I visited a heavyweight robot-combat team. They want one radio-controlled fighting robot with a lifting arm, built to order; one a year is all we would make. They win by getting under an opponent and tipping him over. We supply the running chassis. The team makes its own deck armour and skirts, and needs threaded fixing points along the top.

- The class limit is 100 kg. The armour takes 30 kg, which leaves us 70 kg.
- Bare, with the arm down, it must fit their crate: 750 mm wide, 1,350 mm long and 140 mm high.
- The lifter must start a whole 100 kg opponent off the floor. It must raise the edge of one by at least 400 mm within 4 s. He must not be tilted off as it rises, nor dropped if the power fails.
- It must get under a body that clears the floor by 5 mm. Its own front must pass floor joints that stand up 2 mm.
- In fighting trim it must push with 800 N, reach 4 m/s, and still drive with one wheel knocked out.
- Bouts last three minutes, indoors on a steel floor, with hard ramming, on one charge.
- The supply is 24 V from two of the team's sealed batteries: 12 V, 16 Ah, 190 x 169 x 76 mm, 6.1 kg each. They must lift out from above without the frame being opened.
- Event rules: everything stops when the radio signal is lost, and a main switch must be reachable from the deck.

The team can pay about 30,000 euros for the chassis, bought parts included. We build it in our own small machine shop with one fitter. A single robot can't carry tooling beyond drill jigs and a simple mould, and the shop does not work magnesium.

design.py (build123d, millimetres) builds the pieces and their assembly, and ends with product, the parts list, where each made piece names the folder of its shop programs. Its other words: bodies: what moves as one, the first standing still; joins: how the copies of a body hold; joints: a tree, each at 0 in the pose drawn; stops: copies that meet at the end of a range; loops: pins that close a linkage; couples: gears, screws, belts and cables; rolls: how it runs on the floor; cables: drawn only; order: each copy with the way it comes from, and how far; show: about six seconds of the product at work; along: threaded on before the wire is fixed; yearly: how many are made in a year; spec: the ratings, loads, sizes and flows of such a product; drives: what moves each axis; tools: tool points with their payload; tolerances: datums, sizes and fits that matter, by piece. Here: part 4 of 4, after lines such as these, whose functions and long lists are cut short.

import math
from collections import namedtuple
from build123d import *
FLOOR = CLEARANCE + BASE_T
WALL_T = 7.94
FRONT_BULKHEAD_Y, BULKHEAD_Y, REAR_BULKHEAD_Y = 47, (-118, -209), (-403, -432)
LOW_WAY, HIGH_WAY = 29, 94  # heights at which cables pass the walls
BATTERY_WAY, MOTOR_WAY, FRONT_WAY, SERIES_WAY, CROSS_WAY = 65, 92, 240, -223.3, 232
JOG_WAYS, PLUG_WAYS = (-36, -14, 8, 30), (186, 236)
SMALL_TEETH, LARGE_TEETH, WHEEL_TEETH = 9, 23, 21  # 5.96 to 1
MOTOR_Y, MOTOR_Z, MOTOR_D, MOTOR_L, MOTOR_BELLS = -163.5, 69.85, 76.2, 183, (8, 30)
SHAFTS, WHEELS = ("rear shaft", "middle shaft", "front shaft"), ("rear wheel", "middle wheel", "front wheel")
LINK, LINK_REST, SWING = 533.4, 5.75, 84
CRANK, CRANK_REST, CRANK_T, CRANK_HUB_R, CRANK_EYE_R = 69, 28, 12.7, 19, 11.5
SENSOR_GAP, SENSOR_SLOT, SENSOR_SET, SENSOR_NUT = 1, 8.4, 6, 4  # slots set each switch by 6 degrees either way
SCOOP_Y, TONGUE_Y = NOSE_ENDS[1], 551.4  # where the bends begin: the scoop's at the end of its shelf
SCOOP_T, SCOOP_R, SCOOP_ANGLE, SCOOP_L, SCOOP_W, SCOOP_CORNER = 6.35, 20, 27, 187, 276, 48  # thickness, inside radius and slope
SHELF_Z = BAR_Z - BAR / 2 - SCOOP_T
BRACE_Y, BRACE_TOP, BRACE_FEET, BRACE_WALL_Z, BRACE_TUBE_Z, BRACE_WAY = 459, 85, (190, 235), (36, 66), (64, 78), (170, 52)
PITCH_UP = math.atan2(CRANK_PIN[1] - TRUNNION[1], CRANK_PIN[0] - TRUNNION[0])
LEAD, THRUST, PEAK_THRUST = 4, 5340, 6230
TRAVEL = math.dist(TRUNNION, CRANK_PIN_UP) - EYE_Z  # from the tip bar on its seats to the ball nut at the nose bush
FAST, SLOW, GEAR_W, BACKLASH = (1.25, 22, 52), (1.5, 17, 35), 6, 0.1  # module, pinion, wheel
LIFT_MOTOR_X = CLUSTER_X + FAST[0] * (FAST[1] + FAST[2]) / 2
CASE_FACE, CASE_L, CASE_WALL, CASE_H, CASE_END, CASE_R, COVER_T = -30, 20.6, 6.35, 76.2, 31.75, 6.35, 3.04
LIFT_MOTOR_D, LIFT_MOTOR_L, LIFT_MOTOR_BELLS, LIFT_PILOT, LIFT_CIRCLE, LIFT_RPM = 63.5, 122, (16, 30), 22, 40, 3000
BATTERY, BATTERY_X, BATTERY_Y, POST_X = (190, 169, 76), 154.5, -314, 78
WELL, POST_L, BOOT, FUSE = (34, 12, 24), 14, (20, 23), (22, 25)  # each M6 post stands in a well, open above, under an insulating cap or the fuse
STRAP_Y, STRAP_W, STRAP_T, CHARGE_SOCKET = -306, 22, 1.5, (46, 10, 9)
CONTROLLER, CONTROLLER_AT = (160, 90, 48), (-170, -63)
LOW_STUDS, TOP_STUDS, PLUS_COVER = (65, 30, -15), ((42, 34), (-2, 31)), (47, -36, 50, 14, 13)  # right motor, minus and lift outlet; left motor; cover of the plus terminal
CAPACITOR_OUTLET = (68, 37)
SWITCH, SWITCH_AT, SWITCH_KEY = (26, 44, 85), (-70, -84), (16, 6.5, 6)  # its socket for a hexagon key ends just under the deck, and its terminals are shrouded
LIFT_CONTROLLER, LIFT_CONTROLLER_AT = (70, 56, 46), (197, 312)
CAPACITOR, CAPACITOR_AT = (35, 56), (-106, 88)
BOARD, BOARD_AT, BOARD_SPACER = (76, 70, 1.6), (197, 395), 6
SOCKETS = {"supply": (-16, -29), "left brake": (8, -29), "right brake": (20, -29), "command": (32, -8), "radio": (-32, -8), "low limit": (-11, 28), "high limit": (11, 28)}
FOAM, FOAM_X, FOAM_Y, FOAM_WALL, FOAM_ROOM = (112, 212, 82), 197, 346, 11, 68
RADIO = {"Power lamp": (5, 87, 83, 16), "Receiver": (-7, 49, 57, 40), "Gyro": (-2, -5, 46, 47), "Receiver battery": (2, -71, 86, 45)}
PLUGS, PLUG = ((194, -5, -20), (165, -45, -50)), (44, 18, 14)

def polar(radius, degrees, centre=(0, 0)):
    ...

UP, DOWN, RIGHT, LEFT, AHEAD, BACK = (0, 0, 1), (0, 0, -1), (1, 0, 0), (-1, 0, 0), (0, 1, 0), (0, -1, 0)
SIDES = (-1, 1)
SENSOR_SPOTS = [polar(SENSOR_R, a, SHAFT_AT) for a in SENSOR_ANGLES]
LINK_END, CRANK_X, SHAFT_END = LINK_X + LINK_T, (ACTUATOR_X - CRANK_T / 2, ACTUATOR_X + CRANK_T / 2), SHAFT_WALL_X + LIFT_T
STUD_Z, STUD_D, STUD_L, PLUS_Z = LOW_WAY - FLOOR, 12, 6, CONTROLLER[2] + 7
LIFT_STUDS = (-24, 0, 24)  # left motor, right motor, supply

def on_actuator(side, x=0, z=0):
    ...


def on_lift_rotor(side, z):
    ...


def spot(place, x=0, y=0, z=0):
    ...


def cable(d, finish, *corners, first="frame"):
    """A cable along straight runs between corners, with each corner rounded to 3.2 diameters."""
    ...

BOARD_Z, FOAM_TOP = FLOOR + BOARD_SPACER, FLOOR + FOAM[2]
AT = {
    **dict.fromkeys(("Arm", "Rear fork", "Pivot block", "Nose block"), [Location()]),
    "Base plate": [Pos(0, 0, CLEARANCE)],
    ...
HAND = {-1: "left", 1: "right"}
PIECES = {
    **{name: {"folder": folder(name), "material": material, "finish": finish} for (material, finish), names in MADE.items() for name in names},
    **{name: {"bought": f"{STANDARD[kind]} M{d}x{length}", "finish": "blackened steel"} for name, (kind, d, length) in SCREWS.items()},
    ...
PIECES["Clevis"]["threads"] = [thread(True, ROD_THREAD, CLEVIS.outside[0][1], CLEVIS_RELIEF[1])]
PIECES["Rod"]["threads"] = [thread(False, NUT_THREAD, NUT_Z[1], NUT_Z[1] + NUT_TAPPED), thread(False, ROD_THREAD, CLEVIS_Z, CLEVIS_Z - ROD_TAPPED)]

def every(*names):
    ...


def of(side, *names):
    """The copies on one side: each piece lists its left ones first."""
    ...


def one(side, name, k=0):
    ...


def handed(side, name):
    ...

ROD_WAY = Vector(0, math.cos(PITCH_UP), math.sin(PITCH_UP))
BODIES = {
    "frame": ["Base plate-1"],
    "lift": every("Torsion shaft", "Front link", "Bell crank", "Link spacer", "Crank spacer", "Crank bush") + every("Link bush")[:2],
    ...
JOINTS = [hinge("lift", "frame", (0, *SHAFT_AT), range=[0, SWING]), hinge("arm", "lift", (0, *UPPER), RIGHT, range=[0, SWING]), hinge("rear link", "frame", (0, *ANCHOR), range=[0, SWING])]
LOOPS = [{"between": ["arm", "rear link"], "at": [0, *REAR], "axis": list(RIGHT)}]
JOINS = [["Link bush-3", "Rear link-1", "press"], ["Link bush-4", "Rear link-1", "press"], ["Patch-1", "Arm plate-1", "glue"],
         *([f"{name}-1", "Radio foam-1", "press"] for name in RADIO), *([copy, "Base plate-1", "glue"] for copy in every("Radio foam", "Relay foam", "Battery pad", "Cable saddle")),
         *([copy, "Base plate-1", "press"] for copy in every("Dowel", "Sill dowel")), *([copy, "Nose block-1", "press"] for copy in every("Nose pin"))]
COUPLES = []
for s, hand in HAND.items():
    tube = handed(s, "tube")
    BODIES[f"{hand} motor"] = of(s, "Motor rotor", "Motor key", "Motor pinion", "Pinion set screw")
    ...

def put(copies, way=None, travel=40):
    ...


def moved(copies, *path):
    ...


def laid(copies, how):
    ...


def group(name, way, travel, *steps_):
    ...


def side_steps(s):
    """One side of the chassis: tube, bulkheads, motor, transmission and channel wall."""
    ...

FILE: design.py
def actuator_steps(s):
    """One actuator, from its thrust housing outward, with the wall that carries its long trunnion."""
    out, inward, hand = (s, 0, 0), (-s, 0, 0), HAND[s]
    return [put(of(s, "Thrust housing")), put(of(s, "Long trunnion"), out), put(of(s, "Short trunnion"), inward), put(of(s, "Screw bearing"), -ROD_WAY),
            put([one(s, "Thrust bearing"), one(s, "Thrust race")], ROD_WAY, 80), put(of(s, "Thrust collar"), ROD_WAY, 80), put(of(s, "Ball screw", "Ball nut"), ROD_WAY, 130),
            put([one(s, "Thrust bearing", 1), one(s, "Thrust race", 1)], -ROD_WAY), put(of(s, "Screw nut"), -ROD_WAY), put(of(s, "Rod"), ROD_WAY, 110),
            put(of(s, "Outer tube"), ROD_WAY, 290), put(one(s, "Gear key"), out, 30),
            *group(f"{hand} nose", ROD_WAY, 45, put(of(s, "Nose bush")), laid(of(s, "Wiper"), "threaded")), put(of(s, "Clevis"), ROD_WAY),
            *group(f"{hand} outer bearer", out, 20, put(of(s, "Trunnion wall")), put(one(s, "Trunnion bush", 0), out)),
            put(of(s, "Gear case"), -ROD_WAY), put(of(s, "Case screw")[:4], -ROD_WAY),
            *group(f"{hand} lift motor unit", ROD_WAY, 160, put(of(s, "Lift motor face", "Lift motor can", "Lift brake", "Lift rotor")),
                   put(one(s, "Gear key", 1), on_lift_rotor(s, 0).x_axis.direction)),
            put(of(s, "Case screw")[4:], -ROD_WAY), put(of(s, "Cluster pin", "Screw gear", "Lift pinion"), -ROD_WAY), put(of(s, "Gear washer"), -ROD_WAY), put(of(s, "Gear screw"), -ROD_WAY),
            *group(f"{hand} gear cluster", -ROD_WAY, 30, put(of(s, "Cluster pinion")), put(of(s, "Cluster wheel"), -ROD_WAY), put(of(s, "Needle bearing"), ROD_WAY)),
            put(of(s, "Gear cover"), -ROD_WAY), put(of(s, "Cover screw"), -ROD_WAY)]


def wall_steps(s):
    """The brace, and on the right the limit switches, go on the shaft wall beforehand."""
    switches = [put(every("Limit switch"), RIGHT), put(every("Switch nut")[:2], LEFT), put(every("Switch nut")[2:], RIGHT)]
    return [put(of(s, "Brace"), (s, 0, 0)), put(of(s, "Brace screw"), (-s, 0, 0))] + switches * (s > 0)


def lift_steps():
    order = [put("Torsion shaft-1")]
    for s, hand in HAND.items():
        out, inward = (s, 0, 0), (-s, 0, 0)
        for name, seat, bush in (("link", one(s, "Front link"), every("Link bush")[s > 0]), ("bracket", handed(s, "bracket"), one(s, "Journal bush")),
                                 ("crank", one(s, "Bell crank"), one(s, "Crank bush")), ("wall", one(s, "Shaft wall"), one(s, "End bush"))):
            order += group(f"{hand} bushed {name}", out, 110, put(seat), put(bush, out), *(wall_steps(s) if name == "wall" else ()))
            if name in ("link", "crank"):
                order.append(put(of(s, f"{name.title()} spacer"), out, 90))
    for s, hand in HAND.items():
        out, inward = (s, 0, 0), (-s, 0, 0)
        order += group(f"{hand} actuator unit", UP, 110, *actuator_steps(s))
        order += [put(of(s, "Clevis pin"), out, 60), put(of(s, "Clevis clip"), UP), put(of(s, "Wall spacer"), UP, 100), put(of(s, "Lap washer"), out), put(of(s, "Lap screw"), out)]
        order += [{"group": f"{hand} inner bearer", "steps": [put(of(s, "Inner rail")), put(one(s, "Trunnion bush", 1), inward)]},
                  moved(f"@{hand} inner bearer", (-12 * s, 0, 0), (0, -12, 0), (0, 0, 100)), put(of(s, "Rail screw"), AHEAD, 25)]
    order += group("arm unit", UP, 90, put("Arm-1"), put(every("Rear fork", "Nose block"), DOWN, 60), *(put(of(s, "Nose pin"), (s, 0, 0)) for s in SIDES),
                   put(every("Fork screw", "Nose screw"), UP), put("Pivot block-1", DOWN, 60),
                   put(every("Arm plate", "Scoop"), UP), put(every("Plate screw"), DOWN, 60), put("Patch-1", UP),
                   *group("tip bar unit", UP, 40, put("Tip bar-1"), *(put(of(s, "Tip finger"), (s, 0, 0), 50) for s in SIDES)), put("Tongue-1", UP), put(every("Tip screw"), UP, 50),
                   put(every("Heel screw"), DOWN, 50))
    order += [put(every("Thrust washer"), DOWN, 60), put("Upper pin-1", RIGHT, 130), put("Pin set screw-1", DOWN), laid(every("Retaining ring"), "opened")]
    order += group("rear link unit", DOWN, 100, put("Rear link-1"), put(every("Link bush")[2:], RIGHT), put("Anchor lug-1", LEFT), put("Anchor lug-2", RIGHT), put("Anchor pin-1", RIGHT, 70),
                   put(every("Pin set screw")[2:], UP))
    return order + [put("Rear pin-1", RIGHT, 95), put("Pin set screw-2", DOWN), laid(every("Long grommet"), "threaded")]


ORDER = [put("Base plate-1"), put(every("Dowel", "Sill dowel"), UP), put(every("Sill", "Arm rest", "Cable saddle"), UP), *group("lift unit", UP, 120, *lift_steps()),
         *(step for s in SIDES for step in group(f"{HAND[s]} side", UP, 130, *side_steps(s))), put(every("Base screw", "Sill screw", "Anchor screw"), DOWN),
         *(put(of(s, "Brace tie"), (s, 0, 0), 100) for s in SIDES), put("Capacitor-1", UP, 70), moved(every("Capacitor screw"), (0, -50, 0), (0, 0, 70)),
         put(every("Speed controller", "Main switch", "Lift controller", "Board spacer", "Battery pad", "Strap bridge", "Motor plug"), UP, 110),
         put(every("Unit screw"), DOWN), put("Lift board-1", UP, 110), put(every("Board screw"), UP), put(every("Radio foam", "Relay foam"), UP, 110),
         *(step for s, caps in zip(SIDES, (["Main fuse-1", "Terminal cap-1"], every("Terminal cap")[1:]))
           for step in group(f"{HAND[s]} battery unit", UP, 110, put(of(s, "Battery")), put(caps, AHEAD))),
         put(every(*RADIO, "Charge socket"), UP), laid(every("Strap"), "threaded")]

# Supply: two 12 V 16 Ah batteries in series give 24 V, 250 A rated and 355 A peak, by 11 mm leads (35 mm2) through the 400 A main switch, which cuts every drive and closes the brakes.
# The 350 A slow fuse is in the batteries' link, on the left outer post. Power leads are fine-strand copper in 200 C silicone, at 10 A/mm2 or less at their peak.
# Speed controller: left and right drive motor, 110 A rated and limited to 160 A each, by 8 mm leads (16 mm2); the right pair passes two 180 A plugs.
# Its 30 A fused outlet feeds the capacitor by 4.4 mm leads (4 mm2), and its 40 A fused outlet the lift controller by 5 mm leads (6 mm2).
# Lift controller: one channel for each lift motor, 15 A rated, by 3.6 mm leads (2.5 mm2). It limits each to 17.5 A, the peak thrust, in starting, braking and in a jam.
# Lift board, 24 V 0.9 A from the lift controller's 2 A outlet: both limit switches, the command to the lift controller, and 5 V for its microcontroller, which reads the third radio channel.
# Each spring-applied brake, 24 V 0.4 A, has its own transistor, clamp diode and two-core cable from the lift board; it is released only while the lift is commanded to move.
# From either limit switch the lift brakes to 4 mm/s of rod, within 3 of the 5 mm that are left, and creeps to its stop at 5 A a motor at most.
# Receiver battery, 4.8 V 0.1 A, unplugged between bouts: receiver and gyro. The throttle channel goes straight to the speed controller, the steering channel through the gyro.
# The speed controller's 1 A outlet feeds the power lamp. Without a signal all drives stop and the lift's brakes close.
# On the lift board, supply (JST VH 2), brakes (XH 2), limit switches (XH 3), radio (PH 2) and command (PH 3) each have a keyed plug that fits no other kind's socket.
RED, BLACK = "#8e2430 rubber", "black rubber"
POLES = ((1, RED), (-1, BLACK))
MAIN_LEAD, MOTOR_LEAD, FEED_LEAD, LIFT_LEAD, CAPACITOR_LEAD = 11, 8, 5, 3.6, 4.4
POST_Y, BELL_Y, BELL_LOW, DIP = BATTERY_Y + BATTERY[1] / 2 + 4, 35, 2 * MOTOR_Z - HIGH_WAY - 5, FLOOR + 4.5
CONTROLLER_FRONT, PLUS_Y = CONTROLLER_AT[1] + CONTROLLER[1] / 2, CONTROLLER_AT[1] + PLUS_COVER[1]
LOW = [Vector(CONTROLLER_AT[0] + x, CONTROLLER_FRONT + STUD_L, LOW_WAY) for x in LOW_STUDS]
TOP = [Vector(CONTROLLER_AT[0] + x, CONTROLLER_AT[1] + y, FLOOR + CONTROLLER[2] + STUD_L) for x, y in TOP_STUDS]
LUG = [Vector(LIFT_CONTROLLER_AT[0] + x, LIFT_CONTROLLER_AT[1] - LIFT_CONTROLLER[1] / 2 - STUD_L, LOW_WAY) for x in LIFT_STUDS]
PLUG_ENDS = [[spot(place, x, 0, PLUG[2] / 2) for x in (-PLUG[0] / 2 - 22, -PLUG[0] / 2, PLUG[0] / 2, PLUG[0] / 2 + run)] for place, run in zip(AT["Motor plug"], (22.7, 10.7))]
SOCKET = {name: Vector(BOARD_AT[0] + x, BOARD_AT[1] + y, BOARD_Z + BOARD[2]) for name, (x, y) in SOCKETS.items()}
CAP_END, LIFT_CONTROLLER_TOP = (CAPACITOR_AT[0] - CAPACITOR[1] / 2, FRONT_BULKHEAD_Y - WALL_T / 2 - CAPACITOR[0] / 2 - 1), FLOOR + LIFT_CONTROLLER[2]
OUTLET = Vector(CONTROLLER_AT[0] + CAPACITOR_OUTLET[0], CONTROLLER_FRONT + 2, FLOOR + CAPACITOR_OUTLET[1])


def above(point, z):
    return (point.X, point.Y, z)


def under_arm(y, d):
    return [(x, y, z) for x, z in ((-52, LOW_WAY), (-29, FLOOR + d / 2 + 0.2), (29, FLOOR + d / 2 + 0.2), (52, LOW_WAY))]


def off_lift_motor(side, x, y, run):
    return [spot(on_actuator(side, LIFT_MOTOR_X + x, CASE_FACE + LIFT_MOTOR_L + z), 0, -side * y) for z in (0, run)]


def to_capacitor(k):
    """A capacitor lead runs from its outlet under the capacitor and up to its end."""
    x, y, turn = OUTLET.X + 2.5 * k, CAP_END[1] + 5 * k, CAP_END[0] - 22
    return [(x, OUTLET.Y, OUTLET.Z), (x, y, OUTLET.Z), (turn, y, OUTLET.Z), (turn, y, CAPACITOR_AT[1]), (CAP_END[0], y, CAPACITOR_AT[1])]


def on_foam(name, dx, dy, up=0):
    return (RADIO[name][0] - FOAM_X + dx, RADIO[name][1] + FOAM_Y + dy, FOAM_TOP + up)


def jumper(colour, a, b):
    return cable(1.6, colour, on_foam(*a), on_foam(*a, 8), on_foam(*b, 8), on_foam(*b))


def to_controller(d, colour, name, at, x, dx, dz, hop=10):
    """A lead from the radio's foam block, through the left front bulkhead to the speed controller."""
    y, z = on_foam(name, *at)[1] - 24, FOAM_TOP + d
    return cable(d, colour, on_foam(name, *at), on_foam(name, *at, hop), (x, y, z + hop - 10), (x, 229, z), (dx - FRONT_WAY, 224, LOW_WAY + dz), (dx - FRONT_WAY, CONTROLLER_FRONT, LOW_WAY + dz))


CABLES = [
    cable(MAIN_LEAD, BLACK, *((s * (BATTERY_X + POST_X), SERIES_WAY, z) for s, z in ((-1, HIGH_WAY - FUSE[0] / 2), (-1, LOW_WAY), (1, LOW_WAY), (1, HIGH_WAY - BOOT[0] / 2)))),
    cable(MAIN_LEAD, RED, (-BATTERY_WAY, POST_Y, HIGH_WAY), (-BATTERY_WAY, SWITCH_AT[1] - SWITCH[1] / 2, HIGH_WAY)),
    cable(MAIN_LEAD, RED, *((x, PLUS_Y, FLOOR + PLUS_Z) for x in (SWITCH_AT[0] - SWITCH[0] / 2, CONTROLLER_AT[0] + PLUS_COVER[0] + PLUS_COVER[2] / 2))),
    cable(MAIN_LEAD, BLACK, LOW[1], (-108, JOG_WAYS[2], LOW_WAY), *under_arm(JOG_WAYS[2], MAIN_LEAD), (130, JOG_WAYS[2], LOW_WAY), (BATTERY_WAY, -92, HIGH_WAY), (BATTERY_WAY, POST_Y, HIGH_WAY)),
    cable(MOTOR_LEAD, RED, (4 - MOTOR_WAY, MOTOR_Y + BELL_Y, HIGH_WAY), (4 - MOTOR_WAY, TOP[0].Y, HIGH_WAY), TOP[0]),
    cable(MOTOR_LEAD, BLACK, (-4 - MOTOR_WAY, MOTOR_Y + BELL_Y, HIGH_WAY), (-4 - MOTOR_WAY, -52, HIGH_WAY), (-215, -96, 78), (-215, TOP[1].Y, TOP[1].Z), TOP[1]),
    cable(MOTOR_LEAD, BLACK, (CONTROLLER_AT[0] + CONTROLLER[0] / 2 + STUD_L, JOG_WAYS[0], LOW_WAY), *under_arm(JOG_WAYS[0], MOTOR_LEAD), (90, JOG_WAYS[0], LOW_WAY), *PLUG_ENDS[1][:2]),
    cable(MOTOR_LEAD, RED, (LOW[0].X + STUD_D / 2, JOG_WAYS[1], LOW_WAY), *under_arm(JOG_WAYS[1], MOTOR_LEAD), (82, JOG_WAYS[1], LOW_WAY), (112, JOG_WAYS[1], DIP), *PLUG_ENDS[0][:2]),
    cable(MOTOR_LEAD, RED, *PLUG_ENDS[0][2:], (PLUG_WAYS[1], -104, LOW_WAY), (PLUG_WAYS[1], -132, LOW_WAY), (PLUG_WAYS[1], MOTOR_Y - 32, DIP), (112, MOTOR_Y - 32, DIP), (MOTOR_WAY, MOTOR_Y - 32, BELL_LOW)),
    cable(MOTOR_LEAD, BLACK, *PLUG_ENDS[1][2:], (PLUG_WAYS[0], -104, LOW_WAY), (PLUG_WAYS[0], -150, 27), (135, -150, DIP), (MOTOR_WAY, MOTOR_Y + 32, BELL_LOW)),
    *(cable(FEED_LEAD, colour, LOW[2] + (-2.8 * k, 0, 0), (-140 - k, JOG_WAYS[3] + 2.6 * k, LOW_WAY), *under_arm(JOG_WAYS[3] + 2.6 * k, FEED_LEAD), (150, JOG_WAYS[3] + 2.6 * k, LOW_WAY),
            (FRONT_WAY - 2.6 * k, 20 + 2.6 * k, LOW_WAY), (FRONT_WAY - 2.6 * k, 222, LOW_WAY), LUG[2] + (-2.6 * k, -20, 0), LUG[2] + (-2.6 * k, 0, 0)) for k, colour in POLES),
    *(cable(LIFT_LEAD, colour, *off_lift_motor(1, 2 * k, 0, 14), (LUG[1].X + 2 * k, 230, LOW_WAY), LUG[1] + (2 * k, 0, 0), first="right actuator") for k, colour in POLES),
    *(cable(LIFT_LEAD, colour, *off_lift_motor(-1, 2 * k, 0, 24), (-172 - 3 * k, CROSS_WAY - 2.2, LOW_WAY - 2 * k), (LUG[0].X, CROSS_WAY - 2.2, LOW_WAY - 2 * k), LUG[0] + (0, 0, -2 * k), first="left actuator")
      for k, colour in POLES),
    cable(3, BLACK, *off_lift_motor(1, 9, 0, 14), (208, 230, 36), (214, 262, 36), (237, 272, 42), (237, 350, 42), above(SOCKET["right brake"], 44), SOCKET["right brake"], first="right actuator"),
    cable(3, BLACK, *off_lift_motor(-1, 9, 0, 30), (-186, CROSS_WAY + 2.5, LOW_WAY + 2), (157, CROSS_WAY + 2.5, LOW_WAY + 2), (157, 346, 36), (185, 348, 46),
          above(SOCKET["left brake"], 46), SOCKET["left brake"], first="left actuator"),
    *(cable(CAPACITOR_LEAD, colour, *to_capacitor(k)) for k, colour in POLES),
    cable(2.5, BLACK, on_foam("Receiver", -22, -12), on_foam("Receiver", -22, -12, 10), (-236, 360, FOAM_TOP + 3), (-236, CROSS_WAY + 3, FOAM_TOP + 3), (-236, CROSS_WAY + 3, LOW_WAY - 2),
          (157, CROSS_WAY + 3, LOW_WAY - 2), (157, 350, LOW_WAY - 2), (157, 368, 42), above(SOCKET["radio"], 42), SOCKET["radio"]),
    to_controller(2.5, BLACK, "Receiver", (-22, 6), -244, -1.5, 2), to_controller(2.5, BLACK, "Gyro", (-18, -12), -240, 1.5, 2, 14),
    *(to_controller(2, colour, "Power lamp", (-36, 2 * k), -249 - 1.2 * k, -3 - 1.2 * k, -2) for k, colour in POLES),
    *(jumper(colour, (name, x + k, 14), ("Receiver", to + k, -15)) for name, x, to in (("Gyro", -17, -11), ("Receiver battery", -36, -17)) for k, colour in POLES),
    jumper("white rubber", ("Gyro", -14, 14), ("Receiver", -8, -15)),
    *(cable(2.5, colour, *((s * BATTERY_X + k * x, POST_Y, HIGH_WAY + 3) for x in (CHARGE_SOCKET[0] / 2, POST_X - BOOT[0] / 2))) for s in SIDES for k, colour in POLES),
    *(cable(3, BLACK, (x, LIFT_CONTROLLER_AT[1] + 15, LIFT_CONTROLLER_TOP), (x, LIFT_CONTROLLER_AT[1] + 15, 76), above(SOCKET[n], 76), SOCKET[n]) for n, x in (("supply", 181), ("command", 222))),
    *(cable(3, BLACK, (CRANK_X[1] + SENSOR_GAP + 30, y, z), (BRACE_WAY[0] + dx, y, z), (BRACE_WAY[0] + dx, BRACE_Y + 11, BRACE_WAY[1]), (BRACE_WAY[0] + dx, BRACE_Y - 21, BRACE_WAY[1]),
            above(SOCKET[n], BRACE_WAY[1]), SOCKET[n]) for n, dx, (y, z) in zip(("low limit", "high limit"), (-2, 2), SENSOR_SPOTS)),
]

PAYLOAD = 100
GEARING = LARGE_TEETH / SMALL_TEETH * WHEEL_TEETH / SMALL_TEETH
LEVER = CRANK * math.cos(math.radians(CRANK_REST) - PITCH_UP) / 1000  # of each actuator about the torsion shaft, arm down, in metres
LIFT_SECONDS = TRAVEL / (LIFT_RPM / 60 * LEAD * FAST[1] / FAST[2] * SLOW[1] / SLOW[2])
SCOOP_SPOT = [0, *polar(100, -SCOOP_ANGLE, (SCOOP_Y + 8, SHELF_Z + SCOOP_T))]

product = {
    "name": "Combat robot with four-bar lifting arm",
    "yearly": 1,
    "pieces": PIECES,
    "bodies": BODIES,
    "joins": JOINS,
    "joints": JOINTS,
    "loops": LOOPS,
    "couples": COUPLES,
    "stops": [{"joint": "lift", "at": 0, "between": ["Tip bar-1", "Shaft wall-2"]},
              *({"joint": f"{hand} rod", "at": 0, "between": ["Tip bar-1", one(s, "Shaft wall")]} for s, hand in HAND.items()),
              *({"joint": f"{hand} rod", "at": TRAVEL, "between": of(s, "Ball nut", "Nose bush")} for s, hand in HAND.items())],
    "drives": [{"joint": "lift", "by": ["Lift motor can-2", "Lift rotor-2"], "rated": round(2 * THRUST * LEVER), "peak": round(2 * PEAK_THRUST * LEVER), "speed": round(SWING / LIFT_SECONDS), "brake": True},
               *({"joint": f"{hand} middle wheel", "by": of(s, "Motor can", "Motor rotor"), "rated": round(4.4 * GEARING * 0.92), "peak": round(6.4 * GEARING * 0.92), "speed": round(5500 * 6 / GEARING)}
                 for s, hand in HAND.items())],
    # The lift starts a whole opponent, and the bare chassis balances it up to 50 degrees (390 mm). Above that an opponent is tilted by one edge,
    # with the other on the floor: at 84 degrees the bare chassis balances 52 kg, so loads are tested up to 407 mm only, with 30 kg of ballast over the batteries.
    # The bare chassis does not right itself from its back.
    "tools": [{"on": "Scoop-1", "at": SCOOP_SPOT, "payload_kg": PAYLOAD}],
    "rolls": {"along": list(AHEAD), "wheels": [[f"{hand} {wheel}", one(s, "Tyre", k)] for s, hand in HAND.items() for k, wheel in enumerate(WHEELS)]},
    "tolerances": {"together": [*([name, "Base plate"] for name in ("Shaft wall", "Left bracket", "Right bracket", "Trunnion wall", "Inner rail", "Anchor lug", "Arm rest")), ["Arm", "Nose block"]]},
    "cables": CABLES,
    "order": ORDER,
    "show": [{"move": {"roll": 300}, "seconds": 1}, {"move": {"lift": SWING}, "seconds": 2.2}, {"move": {"roll": 0}, "seconds": 1}, {"move": {"lift": 0}, "seconds": 2.2}],
    "spec": {"grams": 70000, "volts": 24, "loads": [{"on": "Scoop-1", "newtons": round(9.81 * PAYLOAD), "way": list(DOWN), "at": SCOOP_SPOT}]},
}
